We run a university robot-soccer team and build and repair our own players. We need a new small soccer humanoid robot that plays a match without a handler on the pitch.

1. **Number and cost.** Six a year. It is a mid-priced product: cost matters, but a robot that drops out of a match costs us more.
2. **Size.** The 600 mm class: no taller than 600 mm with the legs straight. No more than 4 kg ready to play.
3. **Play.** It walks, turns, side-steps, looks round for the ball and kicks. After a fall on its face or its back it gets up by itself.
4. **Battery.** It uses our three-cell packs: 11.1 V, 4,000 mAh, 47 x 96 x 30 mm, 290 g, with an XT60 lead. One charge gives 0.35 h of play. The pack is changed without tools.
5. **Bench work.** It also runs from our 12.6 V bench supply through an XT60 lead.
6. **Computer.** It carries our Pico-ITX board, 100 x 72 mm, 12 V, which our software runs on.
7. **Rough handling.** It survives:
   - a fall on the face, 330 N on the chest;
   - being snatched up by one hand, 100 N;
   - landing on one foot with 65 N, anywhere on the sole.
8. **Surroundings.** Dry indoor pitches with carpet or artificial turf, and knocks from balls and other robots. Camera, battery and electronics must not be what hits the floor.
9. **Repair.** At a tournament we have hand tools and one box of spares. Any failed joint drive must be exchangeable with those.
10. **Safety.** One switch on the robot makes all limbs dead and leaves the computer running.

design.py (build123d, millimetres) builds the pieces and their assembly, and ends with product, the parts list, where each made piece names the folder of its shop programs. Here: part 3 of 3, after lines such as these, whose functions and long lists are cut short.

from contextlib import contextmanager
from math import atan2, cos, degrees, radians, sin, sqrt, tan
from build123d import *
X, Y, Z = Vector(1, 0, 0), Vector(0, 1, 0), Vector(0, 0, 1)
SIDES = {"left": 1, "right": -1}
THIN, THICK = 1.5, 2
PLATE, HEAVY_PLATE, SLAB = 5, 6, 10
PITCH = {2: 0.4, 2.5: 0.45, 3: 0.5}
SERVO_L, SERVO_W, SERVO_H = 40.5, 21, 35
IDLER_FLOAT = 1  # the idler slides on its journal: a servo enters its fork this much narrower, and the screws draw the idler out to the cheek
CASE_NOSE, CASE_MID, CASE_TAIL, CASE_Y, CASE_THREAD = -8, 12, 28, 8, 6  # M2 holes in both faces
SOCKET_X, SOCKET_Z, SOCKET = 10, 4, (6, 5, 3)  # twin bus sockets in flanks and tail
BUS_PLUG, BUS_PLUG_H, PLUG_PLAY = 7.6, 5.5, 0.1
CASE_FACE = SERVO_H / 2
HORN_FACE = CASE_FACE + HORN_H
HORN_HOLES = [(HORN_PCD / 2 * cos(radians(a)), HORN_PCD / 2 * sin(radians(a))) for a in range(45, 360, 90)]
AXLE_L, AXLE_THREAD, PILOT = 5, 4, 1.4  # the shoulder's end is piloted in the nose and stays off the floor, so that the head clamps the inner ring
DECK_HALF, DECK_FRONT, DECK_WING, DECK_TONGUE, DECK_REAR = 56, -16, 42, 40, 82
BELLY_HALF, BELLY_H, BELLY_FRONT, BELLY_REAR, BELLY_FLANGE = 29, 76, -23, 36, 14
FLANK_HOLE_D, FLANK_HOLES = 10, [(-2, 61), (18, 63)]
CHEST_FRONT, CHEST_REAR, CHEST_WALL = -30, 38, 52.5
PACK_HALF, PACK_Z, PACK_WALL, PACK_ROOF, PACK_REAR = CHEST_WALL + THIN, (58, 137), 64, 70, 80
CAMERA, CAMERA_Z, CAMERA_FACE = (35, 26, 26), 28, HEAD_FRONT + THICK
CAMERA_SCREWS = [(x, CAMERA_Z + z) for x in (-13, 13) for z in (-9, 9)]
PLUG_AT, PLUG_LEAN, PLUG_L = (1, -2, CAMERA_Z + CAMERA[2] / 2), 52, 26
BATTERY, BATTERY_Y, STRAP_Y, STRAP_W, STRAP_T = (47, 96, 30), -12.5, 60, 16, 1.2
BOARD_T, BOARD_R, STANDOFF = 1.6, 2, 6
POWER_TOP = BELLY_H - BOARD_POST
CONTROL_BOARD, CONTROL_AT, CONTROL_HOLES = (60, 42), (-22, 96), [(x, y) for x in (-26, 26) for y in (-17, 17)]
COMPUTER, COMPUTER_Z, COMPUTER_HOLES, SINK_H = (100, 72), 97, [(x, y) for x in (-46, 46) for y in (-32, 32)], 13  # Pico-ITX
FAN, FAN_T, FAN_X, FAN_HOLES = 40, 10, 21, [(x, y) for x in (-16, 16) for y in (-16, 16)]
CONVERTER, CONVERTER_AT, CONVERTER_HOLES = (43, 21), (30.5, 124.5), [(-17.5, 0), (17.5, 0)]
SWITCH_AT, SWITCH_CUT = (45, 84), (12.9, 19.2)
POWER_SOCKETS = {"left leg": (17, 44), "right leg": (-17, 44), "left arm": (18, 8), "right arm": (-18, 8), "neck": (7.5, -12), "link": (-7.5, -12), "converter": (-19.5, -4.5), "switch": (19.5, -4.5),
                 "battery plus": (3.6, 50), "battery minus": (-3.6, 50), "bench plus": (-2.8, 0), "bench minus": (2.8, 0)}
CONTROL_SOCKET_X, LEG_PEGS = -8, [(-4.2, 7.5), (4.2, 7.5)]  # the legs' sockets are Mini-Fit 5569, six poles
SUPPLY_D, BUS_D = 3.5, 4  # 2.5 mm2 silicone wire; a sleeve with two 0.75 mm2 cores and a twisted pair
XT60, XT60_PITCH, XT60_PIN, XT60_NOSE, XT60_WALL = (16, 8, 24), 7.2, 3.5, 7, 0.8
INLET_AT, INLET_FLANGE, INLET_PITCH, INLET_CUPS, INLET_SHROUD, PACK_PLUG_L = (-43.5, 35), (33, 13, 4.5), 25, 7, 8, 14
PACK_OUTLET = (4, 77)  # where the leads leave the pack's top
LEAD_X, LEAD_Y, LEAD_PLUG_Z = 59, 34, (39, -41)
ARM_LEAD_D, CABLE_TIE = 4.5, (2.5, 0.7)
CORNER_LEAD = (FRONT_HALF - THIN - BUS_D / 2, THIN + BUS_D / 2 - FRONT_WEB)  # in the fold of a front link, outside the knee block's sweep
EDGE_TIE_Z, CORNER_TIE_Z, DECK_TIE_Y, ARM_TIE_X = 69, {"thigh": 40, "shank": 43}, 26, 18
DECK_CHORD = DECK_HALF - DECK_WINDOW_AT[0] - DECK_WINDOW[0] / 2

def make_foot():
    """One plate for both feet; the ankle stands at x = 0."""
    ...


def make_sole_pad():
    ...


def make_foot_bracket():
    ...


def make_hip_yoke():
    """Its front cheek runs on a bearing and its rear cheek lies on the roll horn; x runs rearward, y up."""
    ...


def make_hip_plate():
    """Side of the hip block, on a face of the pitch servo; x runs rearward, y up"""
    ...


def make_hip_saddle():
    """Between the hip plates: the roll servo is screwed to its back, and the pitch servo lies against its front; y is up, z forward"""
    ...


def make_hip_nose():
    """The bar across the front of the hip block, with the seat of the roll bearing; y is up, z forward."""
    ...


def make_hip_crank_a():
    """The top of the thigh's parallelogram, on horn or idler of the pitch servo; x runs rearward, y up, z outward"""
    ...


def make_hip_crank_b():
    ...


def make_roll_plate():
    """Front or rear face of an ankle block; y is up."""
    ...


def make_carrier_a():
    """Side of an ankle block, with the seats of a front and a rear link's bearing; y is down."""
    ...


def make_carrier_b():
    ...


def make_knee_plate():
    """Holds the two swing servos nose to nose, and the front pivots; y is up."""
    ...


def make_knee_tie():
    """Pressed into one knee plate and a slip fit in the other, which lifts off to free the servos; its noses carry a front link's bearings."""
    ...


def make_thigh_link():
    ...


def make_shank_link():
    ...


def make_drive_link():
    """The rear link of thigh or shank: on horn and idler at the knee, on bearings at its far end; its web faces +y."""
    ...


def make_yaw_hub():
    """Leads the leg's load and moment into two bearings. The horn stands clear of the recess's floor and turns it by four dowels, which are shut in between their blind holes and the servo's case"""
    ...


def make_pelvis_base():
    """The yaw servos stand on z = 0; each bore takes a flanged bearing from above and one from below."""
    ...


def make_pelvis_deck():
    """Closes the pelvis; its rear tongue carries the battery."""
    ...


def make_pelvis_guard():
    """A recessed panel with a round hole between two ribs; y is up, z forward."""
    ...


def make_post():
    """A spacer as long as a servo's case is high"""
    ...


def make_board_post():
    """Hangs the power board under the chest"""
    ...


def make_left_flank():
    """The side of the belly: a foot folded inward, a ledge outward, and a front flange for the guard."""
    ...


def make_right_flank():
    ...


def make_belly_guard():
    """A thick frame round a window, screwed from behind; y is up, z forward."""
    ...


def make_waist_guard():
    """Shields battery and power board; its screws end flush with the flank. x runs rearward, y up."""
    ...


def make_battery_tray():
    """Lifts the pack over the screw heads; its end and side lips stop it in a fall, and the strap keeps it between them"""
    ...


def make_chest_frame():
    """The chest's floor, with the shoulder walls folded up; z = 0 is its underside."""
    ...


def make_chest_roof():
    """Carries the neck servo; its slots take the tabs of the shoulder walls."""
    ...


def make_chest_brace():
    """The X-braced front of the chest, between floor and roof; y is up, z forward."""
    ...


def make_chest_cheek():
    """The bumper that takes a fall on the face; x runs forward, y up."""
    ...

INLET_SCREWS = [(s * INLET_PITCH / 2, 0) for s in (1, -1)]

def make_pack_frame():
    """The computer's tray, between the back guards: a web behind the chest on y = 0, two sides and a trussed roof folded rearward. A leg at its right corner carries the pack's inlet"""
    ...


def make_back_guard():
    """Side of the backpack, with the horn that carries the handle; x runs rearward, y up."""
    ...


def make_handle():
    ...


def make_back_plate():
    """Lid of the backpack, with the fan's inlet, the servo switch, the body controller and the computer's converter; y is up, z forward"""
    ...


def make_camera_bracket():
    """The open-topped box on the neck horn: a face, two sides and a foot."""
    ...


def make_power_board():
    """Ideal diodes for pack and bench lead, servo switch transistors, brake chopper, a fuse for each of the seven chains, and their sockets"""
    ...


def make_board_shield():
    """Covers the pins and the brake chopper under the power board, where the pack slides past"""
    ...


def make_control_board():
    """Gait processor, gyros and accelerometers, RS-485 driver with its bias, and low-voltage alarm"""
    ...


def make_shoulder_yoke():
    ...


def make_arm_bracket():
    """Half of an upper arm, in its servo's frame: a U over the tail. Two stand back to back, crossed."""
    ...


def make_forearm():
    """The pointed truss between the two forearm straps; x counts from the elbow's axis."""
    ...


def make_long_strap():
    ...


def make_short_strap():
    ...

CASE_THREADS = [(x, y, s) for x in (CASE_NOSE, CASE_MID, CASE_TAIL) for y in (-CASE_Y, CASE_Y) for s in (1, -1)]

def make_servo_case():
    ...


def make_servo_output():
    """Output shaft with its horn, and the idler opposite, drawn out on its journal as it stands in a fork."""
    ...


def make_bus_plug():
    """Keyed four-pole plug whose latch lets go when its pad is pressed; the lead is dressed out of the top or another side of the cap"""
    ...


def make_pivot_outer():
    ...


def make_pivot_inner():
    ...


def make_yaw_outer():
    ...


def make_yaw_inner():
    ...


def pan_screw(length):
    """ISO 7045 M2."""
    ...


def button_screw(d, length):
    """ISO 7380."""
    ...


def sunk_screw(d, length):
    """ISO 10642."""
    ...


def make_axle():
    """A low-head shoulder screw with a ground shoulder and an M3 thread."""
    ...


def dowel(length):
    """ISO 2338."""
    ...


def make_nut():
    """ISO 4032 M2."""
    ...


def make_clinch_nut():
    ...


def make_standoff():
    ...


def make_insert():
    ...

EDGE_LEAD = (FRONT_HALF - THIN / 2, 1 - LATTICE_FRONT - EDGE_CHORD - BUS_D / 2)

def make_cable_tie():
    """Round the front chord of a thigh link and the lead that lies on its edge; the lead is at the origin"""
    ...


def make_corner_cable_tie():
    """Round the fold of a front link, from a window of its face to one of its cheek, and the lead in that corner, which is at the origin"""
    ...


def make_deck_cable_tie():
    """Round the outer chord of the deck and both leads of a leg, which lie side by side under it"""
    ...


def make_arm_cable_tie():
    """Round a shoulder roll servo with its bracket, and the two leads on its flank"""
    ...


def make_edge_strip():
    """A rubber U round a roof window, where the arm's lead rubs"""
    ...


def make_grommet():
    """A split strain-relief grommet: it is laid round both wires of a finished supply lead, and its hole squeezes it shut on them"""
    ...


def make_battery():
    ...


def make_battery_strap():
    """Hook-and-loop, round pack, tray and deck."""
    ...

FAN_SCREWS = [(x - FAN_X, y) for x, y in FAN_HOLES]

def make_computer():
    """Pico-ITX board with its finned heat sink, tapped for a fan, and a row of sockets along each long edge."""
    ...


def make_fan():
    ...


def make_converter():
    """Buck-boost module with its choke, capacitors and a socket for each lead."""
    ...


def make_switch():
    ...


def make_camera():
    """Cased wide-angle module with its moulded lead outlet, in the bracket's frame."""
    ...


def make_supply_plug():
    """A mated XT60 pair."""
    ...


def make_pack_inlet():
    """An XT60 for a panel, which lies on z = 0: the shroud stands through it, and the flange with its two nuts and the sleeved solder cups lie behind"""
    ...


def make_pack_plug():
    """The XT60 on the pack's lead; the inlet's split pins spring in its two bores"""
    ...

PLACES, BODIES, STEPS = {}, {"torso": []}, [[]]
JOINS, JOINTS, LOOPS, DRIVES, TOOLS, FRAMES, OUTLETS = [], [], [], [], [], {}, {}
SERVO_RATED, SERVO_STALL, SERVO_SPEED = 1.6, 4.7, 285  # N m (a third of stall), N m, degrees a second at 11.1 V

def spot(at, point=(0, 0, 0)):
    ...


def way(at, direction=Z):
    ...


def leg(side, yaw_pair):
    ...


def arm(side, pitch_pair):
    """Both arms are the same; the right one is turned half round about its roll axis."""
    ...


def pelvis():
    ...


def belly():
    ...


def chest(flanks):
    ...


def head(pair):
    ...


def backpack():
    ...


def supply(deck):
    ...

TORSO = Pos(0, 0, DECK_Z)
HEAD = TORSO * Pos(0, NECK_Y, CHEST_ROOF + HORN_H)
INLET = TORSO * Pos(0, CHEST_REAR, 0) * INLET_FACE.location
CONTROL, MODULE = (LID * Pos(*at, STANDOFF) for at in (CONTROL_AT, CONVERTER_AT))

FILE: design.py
def assemble():
    yaw_pairs, deck = pelvis()
    pairs = chest(belly())
    head(pairs["neck"])
    backpack()
    for side in SIDES:
        leg(side, yaw_pairs[side])
        arm(side, pairs[side])
    supply(deck)


def copies(piece, shape):
    return [at * shape for at in PLACES[piece]]


def cable(d, finish, *runs):
    """Each run is (body, its frame, then points with their directions in that frame)."""
    unit = lambda v: Vector(v).normalized()
    return {"d": d, "finish": finish, "through": [[body, spot(at, p), way(at, unit(v))] for body, at, *points in runs for p, v in points]}


def socket(name, height):
    return (*POWER_SOCKETS[name], POWER_TOP + height)


def out_of(name):
    body, case, point, lead = OUTLETS[name]
    return body, case, (point, lead)


def into(name):
    body, case, point, lead = OUTLETS[name]
    return body, case, (point, -lead)


def leg_cables(side):
    """The hip's chain and the knee's. A lead is tied where it crosses a joint and latched at its plugs; between these it hangs free, in a loop long enough for the joint's whole range.
    In thigh and shank it lies in the outer fold of the front link, where neither knee block nor servo can reach it."""
    s = SIDES[side]
    mirrored = lambda points: [[(s * x, y, z) for x, y, z in point] for point in points]
    on = lambda part, *points: (f"{side} {part}", FRAMES[f"{side} {part}"], *mirrored(points))
    trunk = lambda *points: ("torso", TORSO, *mirrored(points))
    start, end = (lambda name: out_of(f"{side} {name}")), (lambda name: into(f"{side} {name}"))
    x, y, z = socket("left leg", 5)
    leg_plug = lambda k: [((x + 3 * k, y + reach, z), Y) for reach in (14, 24)]
    deck_tie = lambda k: ((DECK_HALF - (DECK_CHORD - k * BUS_D) / 2, DECK_TIE_Y, -PLATE - BUS_D / 2), -Y)
    edge_tie, thigh_tie, shank_tie = ((*EDGE_LEAD, EDGE_TIE_Z), -Z), ((*CORNER_LEAD, CORNER_TIE_Z["thigh"]), -Z), ((-CORNER_LEAD[0], CORNER_LEAD[1], CORNER_TIE_Z["shank"]), Z)
    return [
        cable(BUS_D, BLACK, trunk(*leg_plug(1), ((22, 79, 46), (0.5, 0.9, -1)), ((36, 74, 18), (0.5, -0.8, -1)), ((43, 54, -2), (0, -1, -0.9)), ((35, 34, -19), (-0.5, -1, -0.7))), end("hip yaw in")),
        cable(BUS_D, BLACK, start("hip yaw out"), trunk(((25, 42, -21), (0.3, 1, 0.1)), ((35, 52, -17), (1, 0.3, 0.6)), ((46, 49, -10), (1, -1, 0.6)), deck_tie(-1), ((60, 0, -15), (0.9, -0.5, -1)), ((77, 20, -39), (0.2, 1, -0.4))),
              on("hip yoke", ((31, 40, 38), (-1, 0.1, -1))), on("hip block", ((11, 45, 32), (-1, -0.1, 0.1))), end("hip roll in")),
        cable(BUS_D, BLACK, start("hip roll out"), on("hip block", ((2, 7.5, 34), (0.3, -1, 0))), end("hip pitch")),
        cable(BUS_D, BLACK, trunk(*leg_plug(-1), ((24, 86, 46), (1, 0.6, -0.9)), ((39, 78, 23), (0.4, -0.8, -1)), ((54, 50, -5), (0.2, -1, -0.6)), deck_tie(1), ((67, 7, -10), (1, -0.6, -0.6)), ((77, 6, -36), (-0.1, 0.4, -1))),
              on("hip yoke", ((29, 16, 30), (-0.4, -0.5, -1))), on("hip block", ((36, -3, 8), (0.3, -1, -0.2))),
              on("thigh link", edge_tie, ((24, -13, 60), (-0.4, 0.2, -1)), thigh_tie, ((16, -12, 16), (-1, 0.1, -0.6)), ((3, -5, 12), (-0.7, 1, -0.1))), on("knee block", ((1, -29, 27), (0.3, 0.7, -1))), end("thigh outer")),
        cable(BUS_D, RED, start("thigh inner"), on("knee block", ((-9, -35, 0), -Z)), end("shank inner")),
        cable(BUS_D, BLACK, start("shank outer"), on("knee block", ((1, -29, -27), (-0.5, -0.7, -1))),
              on("shank link", ((-2, -6, 12), (-0.7, -1, 0)), ((-16, -13, 17), (-1, 0.1, 0.6)), shank_tie, ((-17, -11, 56), (1, 0.1, 0.6)), ((1, -11, 59), (1, 0.2, 0.1))),
              on("ankle block", ((-13, -27, 37), (-0.2, 1, -0.4)), ((-6, -11, 33), (1, 0.7, 0))), end("ankle")),
    ]


def arm_cables(side):
    s, upper = SIDES[side], f"{side} upper arm"
    on_arm = lambda *points: (upper, FRAMES[upper], *points)
    trunk = lambda *points: ("torso", TORSO, *([(s * x, y, z) for x, y, z in point] for point in points))
    tied = lambda k: ((ARM_TIE_X, k * SOCKET_Z, -(SERVO_W + BUS_PLUG_H) / 2), k * X)
    if s > 0:
        loop = trunk(((34, -3, 128), (-0.5, -1, 1)), ((65, -50, 132), (1, 0.2, -0.8))), on_arm(((15, -42, -10), (1, -0.2, -0.1)), ((39, -26, -16), (0.1, 1, -0.1)), tied(-1))
    else:
        loop = trunk(((44, 5, 123), (1, 0.6, 0.9)), ((82, 25, 104), (1, 0.4, -0.6)), ((97, 32, 103), (1, 0.2, 0.3))), on_arm(((44, 7, -24), (-0.5, -1, 0.1)), tied(-1))
    return [
        cable(BUS_D, BLACK, trunk((socket("left arm", 17), Z), ((14.5, 12, BELLY_H + 4), (-0.1, 0.3, 1)), ((14.5, 20, 106), (0, 0.4, 1)), ((24, 13, 123), (0.9, -1, 0.1))), into(f"{side} shoulder pitch in")),
        cable(ARM_LEAD_D, BLACK, out_of(f"{side} shoulder pitch out"), *loop, into(f"{side} shoulder roll in")),
        cable(BUS_D, BLACK, out_of(f"{side} shoulder roll out"), on_arm(tied(1), ((39, 16, -16), (1, 0.3, 0.2))), into(f"{side} elbow")),
    ]


def on_torso(*points):
    return "torso", TORSO, *points


def supply_cables():
    """The pack's lead lies in front of the plane that the robot lands on in a fall on its back. The wires of inlet and bench lead are each gripped by a flank's grommet; k is 1 for plus and -1 for minus."""
    upper, lower = LEAD_PLUG_Z
    half, (y, z) = XT60[2] / 2, FLANK_HOLES[1]
    grommet = lambda s, k: [((s * x, y, z + 2 * k), s * X) for x in (BELLY_HALF - THICK - 3, BELLY_HALF + 2)]
    pack = lambda k: ((k * PACK_OUTLET[0], PACK_OUTLET[1], PLATE + BATTERY[2]), Z)
    pack_plug = lambda k: ("torso", INLET, ((-k * XT60_PITCH / 2, 0, INLET_SHROUD + PACK_PLUG_L), -Z))
    cup = lambda k: ("torso", INLET, ((-k * XT60_PITCH / 2, 0, -INLET_CUPS), Z))
    bench_plug = lambda k, end: ((LEAD_X, LEAD_Y + k * XT60_PITCH / 2, upper + end * half), -Z)
    pad = lambda name: (socket(name, 0), Z)
    leads = [
        cable(SUPPLY_D, RED, on_torso(pack(1), ((-14, 81, 57), (-1, 0.2, 0.2)), ((-39, 78, 45), (-0.6, -0.5, -1))), pack_plug(1)),
        cable(SUPPLY_D, BLACK, on_torso(pack(-1), ((-16, 79, 54), (-1, 0, 0.3)), ((-37, 75, 47), (-1, -0.6, -0.9))), pack_plug(-1)),
        cable(SUPPLY_D, RED, on_torso(pad("battery plus"), ((2, 41, 60), (-0.3, -1, 0.6)), ((-9, 23, 64), (-1, -0.8, 0.1)), *grommet(-1, 1), ((-41, 16, 61), (-0.9, -0.4, -1)), ((-43, 18, 39), (0.2, 0.7, -1))), cup(1)),
        cable(SUPPLY_D, BLACK, on_torso(pad("battery minus"), ((-4, 42, 59), (-0.1, -1, 0.5)), ((-12, 24, 61), (-0.9, -1, 0)), *grommet(-1, -1), ((-42, 18, 55), (-0.6, -0.1, -1)), ((-44, 21, 43), (0.1, 0.8, -1))), cup(-1)),
        cable(SUPPLY_D, RED, on_torso(pad("bench plus"), ((4, 10, 63), (1, 0.9, 0.6)), *grommet(1, 1), ((48, 26, 68), (1, 0.9, -0.2)), bench_plug(1, 1))),
        cable(SUPPLY_D, BLACK, on_torso(pad("bench minus"), ((5, 9, 59), (0.5, 1, 0.5)), *grommet(1, -1), ((54, 26, 63), (1, 0.7, -0.7)), bench_plug(-1, 1))),
    ]
    for k, near, far in ((1, RED, RED), (-1, BLACK, BLUE)):
        leads += [
            cable(SUPPLY_D, near, on_torso(bench_plug(k, -1), ((LEAD_X + 2 + k, LEAD_Y + 2 * k, 0), -Z), ((LEAD_X + 3.4 * k, LEAD_Y + 1.2 * k, lower + half), -Z))),
            cable(SUPPLY_D, far, on_torso(((LEAD_X + 3.4 * k, LEAD_Y + 1.2 * k, lower - half), -Z), ((42 + 2 * k, 115 + k, -125), (-0.25, 1, -1))),
                  ("torso", Pos(), ((18 + 2 * k, 215 + 2 * k, 60), (0, 0.15, -1)), ((80, 172 + 2 * k, 2), (1, -0.2, 0)), ((200, 186 + 2 * k, 2), X), ((229 + 2 * k, 140, 2), (0.15, -1, 0)), ((248 + 2 * k, -40, 2), (0.1, -1, 0)))),
        ]
    return leads


def lid_cables():
    """Switch, bus link, converter in and out, and USB: each has a service loop, so that the lid is plugged up 50 mm away from the backpack"""
    (x, y, z), edge, board = socket("switch", 10), CONTROL_BOARD[1] / 2, CHEST_REAR + STANDOFF + BOARD_T
    tab = lambda k: ((SWITCH_AT[0], PACK_REAR - 15.5, SWITCH_AT[1] - 3.5 * k), Y)
    terminal = lambda k: ("torso", MODULE, ((CONVERTER_HOLES[1][0], 7 * k, BOARD_T + 7), k * Z))
    return [
        cable(1.6, BLACK, on_torso(((x - 1.25, y, z), Z), ((10, 5, 68), (-0.5, 1, 0.2)), ((7, 27, 64), (0, 1, -0.4)), ((6, 43, 59), (-0.2, 1, -0.2)),
                                   ((14, 75, 65), (1, 0.6, 0.3)), ((40, 72, 60), (0.7, -1, -0.3)), ((47, 52, 69), (0, -0.1, 1)), tab(1))),
        cable(1.6, BLACK, on_torso(((x + 1.25, y, z), Z), ((12, 6, 69), (-0.5, 1, 0.2)), ((9, 26, 64), (0, 1, -0.5)), ((7, 44, 56), (-0.3, 1, -0.1)),
                                   ((12, 75, 63), (1, 0.7, 0.3)), ((42, 68, 62), (1, -1, 0.2)), ((49, 53, 78), (-0.2, 0.1, 1)), tab(-1))),
        cable(3, BLACK, on_torso((socket("link", 10), Z), ((-7, 2, 70), Y), ((-7, 40, 56), (-0.1, 1, 0.2)), ((-16, 56, 69), (-1, 0.1, 0.8)),
                                 ((-45, 50, 71), (-1, 0.4, -0.8)), ((-49, 64, 60), (0.5, 1, -0.4)), ((-39, 72, 61), (1, 0.2, 0.5))), ("torso", CONTROL, ((CONTROL_SOCKET_X, -edge, BOARD_T + 3), Y))),
        cable(2.5, RED, on_torso((socket("converter", 10), Z), ((-16, 1, 66), (0.6, 1, 0.5)), ((-6, 17, 61), (0.6, 1, -0.5)), ((-1, 28, 57), (0.2, 1, -0.2)), ((3, 69, 65), (0.7, 1, 0.6)),
                                 ((32, 64, 73), (1, -0.7, 0.1)), ((49, 50, 87), (0.3, -0.2, 1)), ((50, 51, 110), (-0.2, 0.7, 1))), terminal(-1)),
        cable(2.5, RED, terminal(1), on_torso(((47, 58, 126), (-0.2, -0.5, -1)), ((43, 68, 94), (0, -0.5, -1)), ((44, 57, 88), (0.2, -1, 0.1)), ((49, 48, 112), (0, 0.3, 1)), ((31.5, board + 3.5, COMPUTER_Z + 30), -X))),
        cable(2.5, BLACK, on_torso(((-24, board + 7, COMPUTER_Z + 30), Y), ((-25, 66, 112), (-0.2, 0.1, -1)), ((-38, 61, 97), (-1, -0.4, 0)), ((-50, 58, 108), (-0.2, 0.2, 1)), ((-41, 67, 131), (1, 0.5, 0))),
              ("torso", CONTROL, ((CONTROL_SOCKET_X, edge + 2, BOARD_T + 2.4), -Y))),
    ]

def torso_cables():
    """Console, neck, fan and camera."""
    board, outlet = CHEST_REAR + STANDOFF + BOARD_T, HEAD * Pos(*PLUG_AT) * Rot(0, -PLUG_LEAN, 0)
    return [
        cable(2.5, BLACK, on_torso(((24, board + 7, COMPUTER_Z - 30), Y), ((31, 70, 62), (0.5, 1, -0.5)), ((52, 90, 10), (0.1, 0, -1)), ((67, 72, -90), (0.5, 0, -1))),
              ("torso", Pos(), ((109, 75, 212), (0.45, 0.1, -1)), ((140, 92, 45), (0.15, 0, -1)), ((174, 60, 2), (0.7, -1, 0)), ((236, -20, 2), (0.7, -1, 0)))),
        cable(3, BLACK, on_torso((socket("neck", 10), Z), ((5, -2, 69), (-0.3, 1, 0.3)), ((1, 14, 70), (-0.1, 1, 0.4)), ((0, 21, 78), (-0.1, 0.3, 1))), into("neck")),
        cable(1.5, BLACK, on_torso(((FAN_X - 16, board + SINK_H + FAN_T / 2, COMPUTER_Z + FAN / 2), Z), ((3, board + 7, COMPUTER_Z + 30), -Y))),
        cable(3.5, BLACK, ("head", outlet, ((0, 0, PLUG_L), Z)), ("head", HEAD, ((-34, 8, 59), (-0.7, 0.9, -0.5))),
              on_torso(((-44, 24, 152), (-0.1, 1, -0.9)), ((-35, 47, 144), (1, 0.8, 0)), ((-12, 52, 146), (1, -0.1, 0)), ((0, board + 4, COMPUTER_Z + 35), -Z))),
    ]


BLACK, RED, BLUE = "black rubber", "#8c1828 plastic", "#2848a8 plastic"


def made(names, material, finish):
    return {name: {"folder": name.lower().replace(" ", "_"), "material": material, "finish": finish} for name in names}


def thread(d, start, end, male=False):
    return {"male": male, "d": d, "pitch": PITCH[d], "from": list(start), "to": list(end)}


if __name__ == "__main__":
    assemble()
    assembly = Compound(children=[
        *copies("Foot", make_foot()),  # Foot
        *copies("Sole pad", make_sole_pad()),  # Sole pad
        *copies("Foot bracket", make_foot_bracket()),  # Foot bracket
        *copies("Roll plate", make_roll_plate()),  # Roll plate
        *copies("Carrier A", make_carrier_a()),  # Carrier A
        *copies("Carrier B", make_carrier_b()),  # Carrier B
        *copies("Shank link", make_shank_link()),  # Shank link
        *copies("Thigh link", make_thigh_link()),  # Thigh link
        *copies("Drive link", make_drive_link()),  # Drive link
        *copies("Knee plate", make_knee_plate()),  # Knee plate
        *copies("Knee tie", make_knee_tie()),  # Knee tie
        *copies("Hip crank A", make_hip_crank_a()),  # Hip crank A
        *copies("Hip crank B", make_hip_crank_b()),  # Hip crank B
        *copies("Hip plate", make_hip_plate()),  # Hip plate
        *copies("Hip saddle", make_hip_saddle()),  # Hip saddle
        *copies("Hip nose", make_hip_nose()),  # Hip nose
        *copies("Hip yoke", make_hip_yoke()),  # Hip yoke
        *copies("Yaw hub", make_yaw_hub()),  # Yaw hub
        *copies("Pelvis base", make_pelvis_base()),  # Pelvis base
        *copies("Pelvis deck", make_pelvis_deck()),  # Pelvis deck
        *copies("Pelvis guard", make_pelvis_guard()),  # Pelvis guard
        *copies("Post", make_post()),  # Post
        *copies("Board post", make_board_post()),  # Board post
        *copies("Left flank", make_left_flank()),  # Left flank
        *copies("Right flank", make_right_flank()),  # Right flank
        *copies("Belly guard", make_belly_guard()),  # Belly guard
        *copies("Waist guard", make_waist_guard()),  # Waist guard
        *copies("Battery tray", make_battery_tray()),  # Battery tray
        *copies("Chest frame", make_chest_frame()),  # Chest frame
        *copies("Chest roof", make_chest_roof()),  # Chest roof
        *copies("Chest brace", make_chest_brace()),  # Chest brace
        *copies("Chest cheek", make_chest_cheek()),  # Chest cheek
        *copies("Camera bracket", make_camera_bracket()),  # Camera bracket
        *copies("Pack frame", make_pack_frame()),  # Pack frame
        *copies("Back guard", make_back_guard()),  # Back guard
        *copies("Handle", make_handle()),  # Handle
        *copies("Back plate", make_back_plate()),  # Back plate
        *copies("Power board", make_power_board()),  # Power board
        *copies("Board shield", make_board_shield()),  # Board shield
        *copies("Control board", make_control_board()),  # Control board
        *copies("Shoulder yoke", make_shoulder_yoke()),  # Shoulder yoke
        *copies("Arm bracket", make_arm_bracket()),  # Arm bracket
        *copies("Forearm", make_forearm()),  # Forearm
        *copies("Long strap", make_long_strap()),  # Long strap
        *copies("Short strap", make_short_strap()),  # Short strap
        *copies("Servo case", make_servo_case()),  # Servo case
        *copies("Servo output", make_servo_output()),  # Servo output
        *copies("Bus plug", make_bus_plug()),  # Bus plug
        *copies("Pivot outer ring", make_pivot_outer()),  # Pivot outer ring
        *copies("Pivot inner ring", make_pivot_inner()),  # Pivot inner ring
        *copies("Yaw outer ring", make_yaw_outer()),  # Yaw outer ring
        *copies("Yaw inner ring", make_yaw_inner()),  # Yaw inner ring
        *copies("Cable tie", make_cable_tie()),  # Cable tie
        *copies("Corner cable tie", make_corner_cable_tie()),  # Corner cable tie
        *copies("Deck cable tie", make_deck_cable_tie()),  # Deck cable tie
        *copies("Arm cable tie", make_arm_cable_tie()),  # Arm cable tie
        *copies("Edge strip", make_edge_strip()),  # Edge strip
        *copies("Grommet", make_grommet()),  # Grommet
        *copies("Battery", make_battery()),  # Battery
        *copies("Battery strap", make_battery_strap()),  # Battery strap
        *copies("Computer", make_computer()),  # Computer
        *copies("Fan", make_fan()),  # Fan
        *copies("Converter", make_converter()),  # Converter
        *copies("Camera", make_camera()),  # Camera
        *copies("Servo switch", make_switch()),  # Servo switch
        *copies("Supply plug", make_supply_plug()),  # Supply plug
        *copies("Pack inlet", make_pack_inlet()),  # Pack inlet
        *copies("Pack plug", make_pack_plug()),  # Pack plug
        *copies("Pan screw M2x5", pan_screw(5)),  # Pan screw M2x5
        *copies("Pan screw M2x6", pan_screw(6)),  # Pan screw M2x6
        *copies("Pan screw M2x8", pan_screw(8)),  # Pan screw M2x8
        *copies("Pan screw M2x10", pan_screw(10)),  # Pan screw M2x10
        *copies("Pan screw M2x12", pan_screw(12)),  # Pan screw M2x12
        *copies("Button screw M2.5x6", button_screw(2.5, 6)),  # Button screw M2.5x6
        *copies("Button screw M2.5x8", button_screw(2.5, 8)),  # Button screw M2.5x8
        *copies("Button screw M2.5x10", button_screw(2.5, 10)),  # Button screw M2.5x10
        *copies("Button screw M2.5x12", button_screw(2.5, 12)),  # Button screw M2.5x12
        *copies("Button screw M3x6", button_screw(3, 6)),  # Button screw M3x6
        *copies("Button screw M3x8", button_screw(3, 8)),  # Button screw M3x8
        *copies("Button screw M3x10", button_screw(3, 10)),  # Button screw M3x10
        *copies("Button screw M3x12", button_screw(3, 12)),  # Button screw M3x12
        *copies("Button screw M3x14", button_screw(3, 14)),  # Button screw M3x14
        *copies("Button screw M3x16", button_screw(3, 16)),  # Button screw M3x16
        *copies("Countersunk screw M2x6", sunk_screw(2, 6)),  # Countersunk screw M2x6
        *copies("Countersunk screw M2x10", sunk_screw(2, 10)),  # Countersunk screw M2x10
        *copies("Countersunk screw M3x10", sunk_screw(3, 10)),  # Countersunk screw M3x10
        *copies("Countersunk screw M3x12", sunk_screw(3, 12)),  # Countersunk screw M3x12
        *copies("Shoulder screw 4x5", make_axle()),  # Shoulder screw 4x5
        *copies("Dowel pin 2x6", dowel(6)),  # Dowel pin 2x6
        *copies("Dowel pin 2x8", dowel(8)),  # Dowel pin 2x8
        *copies("Nut M2", make_nut()),  # Nut M2
        *copies("Clinch nut M3", make_clinch_nut()),  # Clinch nut M3
        *copies("Standoff M3", make_standoff()),  # Standoff M3
        *copies("Insert M3", make_insert()),  # Insert M3
    ])

    SERVO = "serial servo of the RS405CB class, brushless, RS-485, 11.1 V, 4.7 N m, 3 A at stall"
    PIVOT, YAW = "flanged ball bearing F684ZZ 4x9x4", "flanged ball bearing F6705ZZ 25x32x4"
    STANDARDS = {"Pan screw": "ISO7045", "Button screw": "ISO7380", "Countersunk screw": "ISO10642", "Dowel pin": "ISO2338"}
    both = lambda **moves: {f"{side} {joint.replace('_', ' ')}": value for side in SIDES for joint, value in moves.items()}
    product = {
        "name": "Soccer humanoid",
        "yearly": 6,
        "pieces": {
            **made(["Foot bracket", "Roll plate", "Shank link", "Thigh link", "Drive link", "Knee plate", "Hip plate", "Left flank", "Right flank", "Chest frame", "Chest roof",
                    "Camera bracket", "Pack frame", "Back plate", "Shoulder yoke", "Arm bracket", "Long strap", "Short strap"], "aluminium 5052-H32", "aluminium"),
            **made(["Foot", "Carrier A", "Carrier B", "Knee tie", "Hip crank A", "Hip crank B", "Hip saddle", "Hip nose", "Hip yoke", "Yaw hub", "Pelvis base", "Post", "Board post", "Handle"], "aluminium 6061-T6", "aluminium"),
            **made(["Pelvis deck", "Pelvis guard", "Belly guard", "Waist guard", "Battery tray", "Board shield", "Chest brace", "Chest cheek", "Back guard", "Forearm"], "acetal (POM)", "white plastic"),
            **made(["Sole pad"], "rubber", "black rubber"),
            **made(["Power board", "Control board"], "FR4", "black plastic"),
            "Servo case": {"bought": SERVO, "finish": "black plastic", "material": "PA6-GF30", "grams": 60,
                           "threads": [thread(2, (x, y, s * CASE_FACE), (x, y, s * (CASE_FACE - CASE_THREAD))) for x, y, s in CASE_THREADS]},
            "Servo output": {"bought": SERVO, "finish": "aluminium", "material": "aluminium 7075-T6", "grams": 7,
                             "threads": [thread(2, (x, y, s * HORN_FACE), (x, y, s * (CASE_FACE + gap))) for x, y in HORN_HOLES for s, gap in ((1, 0.1), (-1, IDLER_FLOAT))]},
            "Bus plug": {"bought": "keyed and latched four-pole servo bus plug 10 A", "finish": "black plastic", "material": "PA6", "grams": 0.6},
            "Pivot outer ring": {"bought": PIVOT, "finish": "steel", "material": "bearing steel 100Cr6", "grams": 0.8},
            "Pivot inner ring": {"bought": PIVOT, "finish": "steel", "material": "bearing steel 100Cr6", "grams": 0.3},
            "Shoulder screw 4x5": {"bought": "low-head shoulder screw 4 x 5, M3", "finish": "steel", "material": "alloy steel 42CrMo4", "grams": 1.1,
                                   "threads": [thread(3, (0, 0, -AXLE_L), (0, 0, -AXLE_L - AXLE_THREAD), male=True)]},
            "Yaw outer ring": {"bought": YAW, "finish": "steel", "material": "bearing steel 100Cr6", "grams": 5.2},
            "Yaw inner ring": {"bought": YAW, "finish": "steel", "material": "bearing steel 100Cr6", "grams": 2.7},
            **{name: {"bought": f"cable tie 2.5 x {length}", "finish": "black plastic", "material": "PA6", "grams": grams, "flexible": True}
               for name, length, grams in (("Cable tie", 100, 0.1), ("Corner cable tie", 100, 0.1), ("Deck cable tie", 100, 0.1), ("Arm cable tie", 200, 0.3))},
            "Edge strip": {"bought": "rubber edge strip for 1.5 sheet, 123 long", "finish": "black rubber", "material": "rubber", "grams": 0.6},
            "Grommet": {"bought": "split strain relief grommet 10 x 2 for two wires 3.5", "finish": "black plastic", "material": "PA6", "grams": 0.6},
            "Battery": {"bought": "hard-case LiPo battery pack 3S 11.1 V 4000 mAh 30C with protection and thermistor, XT60 lead", "finish": "dark grey plastic", "grams": 290},
            "Battery strap": {"bought": "hook-and-loop strap 16 x 200", "finish": "black fabric", "material": "fabric", "grams": 3},
            "Computer": {"bought": "Pico-ITX computer 12 V 12 W with heat sink and wireless LAN", "finish": "dark grey paint", "material": "aluminium 6063-T6", "grams": 170,
                         "threads": [thread(3, (x, y, BOARD_T + SINK_H), (x, y, BOARD_T + SINK_H - 8)) for x, y in FAN_SCREWS]},
            "Fan": {"bought": "fan 40 x 40 x 10, 12 V 1 W", "finish": "black plastic", "material": "PBT-GF30", "grams": 15},
            "Converter": {"bought": "buck-boost converter module, 6 to 20 V in, 12 V 2 A out", "finish": "dark green plastic", "grams": 12},
            "Camera": {"bought": "wide-angle USB camera 5 V 1 W", "finish": "black plastic", "material": "ABS", "grams": 30,
                       "threads": [thread(2, (x, CAMERA_FACE, z), (x, CAMERA_FACE + 5, z)) for x, z in CAMERA_SCREWS]},
            "Servo switch": {"bought": "SWITCH rocker"},
            "Supply plug": {"bought": "XT60 plug and socket 30 A, 60 A peak", "finish": "#f0b040 plastic", "material": "PA6", "grams": 7},
            "Pack inlet": {"bought": "XT60 panel plug 30 A, 60 A peak, with two M3 nuts in its flange", "finish": "#f0b040 plastic", "material": "PA6", "grams": 6,
                           "threads": [thread(3, (x, y, 0), (x, y, -INLET_FLANGE[2])) for x, y in INLET_SCREWS]},
            "Pack plug": {"bought": "XT60 socket 30 A, 60 A peak, on the pack's lead", "finish": "#f0b040 plastic", "material": "PA6", "grams": 4},
            **{name: {"bought": f"{STANDARDS[name.rpartition(' ')[0]]} {name.rpartition(' ')[2]}", "finish": "zinc steel"} for name in PLACES if name.startswith(tuple(STANDARDS))},
            "Nut M2": {"bought": "ISO4032 M2"},
            "Clinch nut M3": {"bought": "CLINCH M3"},
            "Standoff M3": {"bought": f"STANDOFF M3x{STANDOFF}"},
            "Insert M3": {"bought": "INSERT M3x4"},
        },
        "bodies": BODIES,
        # The inserts are knurled and melted in, the strap closes by hook and loop, and every screw in metal has thread locker
        "joins": JOINS,
        # Each range is that of the joint alone; the controller keeps one limb off another. The servos have no stops and no brakes.
        "joints": JOINTS,
        "loops": LOOPS,
        "drives": DRIVES,
        "tools": TOOLS,
        "balances": True,
        # Rails: VBAT, 9.9 to 12.6 V, from the pack or the bench lead (set to 12.6 V), each through its own 40 A fuse and ideal diode: the higher one feeds, and neither feeds the other.
        # The pack plugs into an XT60 that is screwed to the pack frame; pulling it and the bench plug makes the whole robot dead.
        # VSERVO, VBAT behind the power board's transistors: 30 A lasting, 57 A for seconds with all nineteen servos stalled. The servo switch on the back cuts it and leaves the computer on.
        # The servos' braking current goes into the power board's chopper, 3 ohms from 13.2 V on: 58 W, against 33 W from the four knee servos back-driven at full speed.
        # Seven RS-485 chains of four cores, each fused: hip (yaw, roll, pitch), knee (thigh, shank, ankle) and arm (pitch, roll, elbow), 9 A at stall on 10 A plugs and fuses; neck, 3 A.
        # Driver and potentiometer are in each servo. VSYS, VBAT through a 3 A fuse: control board (3.3 V, gyros, bus driver with termination and fail-safe bias) and converter.
        # 12 V, 2 A, from the converter: computer, and its fan. Camera, control board and the thin console lead hang on the computer's USB.
        "cables": [*supply_cables(), *lid_cables(), *torso_cables(), *(c for side in SIDES for c in leg_cables(side) + arm_cables(side))],
        "order": STEPS[0],
        "show": [
            {"move": {"neck pan": 70, **both(shoulder_roll=-75, elbow=70)}, "seconds": 1},
            {"move": {"neck pan": -50, "left thigh": 27, "left shank": 20, "left hip yaw": 20, "left hip pitch": 8, "right shoulder pitch": 35, "left shoulder pitch": -30}, "seconds": 0.7},
            {"move": {"neck pan": 0, "left thigh": 0, "left shank": 0, "left hip yaw": 0, "left hip pitch": 0, **both(shoulder_pitch=0)}, "seconds": 0.6},
            {"move": {"right thigh": 25, "right shank": 20, "right hip yaw": 15, "right hip roll": 14, "right hip pitch": 20, "right ankle roll": 14, "left shoulder pitch": 35, "right shoulder pitch": -30}, "seconds": 0.7},
            {"move": {"right thigh": 0, "right shank": 0, "right hip yaw": 0, "right hip roll": 0, "right hip pitch": 0, "right ankle roll": 0, **both(shoulder_pitch=0)}, "seconds": 0.6},
            {"move": {"left thigh": 5, "left shank": 45, "left hip pitch": -20, "left hip roll": 8, "left ankle roll": 8, "left shoulder pitch": 40, "right shoulder pitch": -35}, "seconds": 0.7},
            {"move": {"left thigh": 15, "left shank": -35, "left hip pitch": 45, "left shoulder pitch": -45, "right shoulder pitch": 55}, "seconds": 0.5},
            {"move": {"left thigh": 0, "left shank": 0, "left hip pitch": 0, "left hip roll": 0, "left ankle roll": 0, **both(shoulder_pitch=0, shoulder_roll=0, elbow=0)}, "seconds": 1.2},
        ],
        # The handle is snatched at three times the weight; the cheeks take a fall at ten times; one sole lands with twice the weight.
        "spec": {"grams": 3300, "volts": 11.1, "run_hours": 0.35,
                 "loads": [{"on": "Handle-1", "newtons": 100, "way": [0, 0, 1]}, *({"on": f"Chest cheek-{k}", "newtons": 165, "way": [0, 1, 0]} for k in (1, 2)),
                           {"on": "Foot-1", "newtons": 65, "way": [0, 0, 1]},
                           *({"joint": f"left {joint}", "newton_metres": SERVO_RATED} for joint in ("hip yaw", "hip roll", "hip pitch", "thigh", "shank", "ankle roll", "shoulder pitch", "shoulder roll", "elbow"))]},
    }
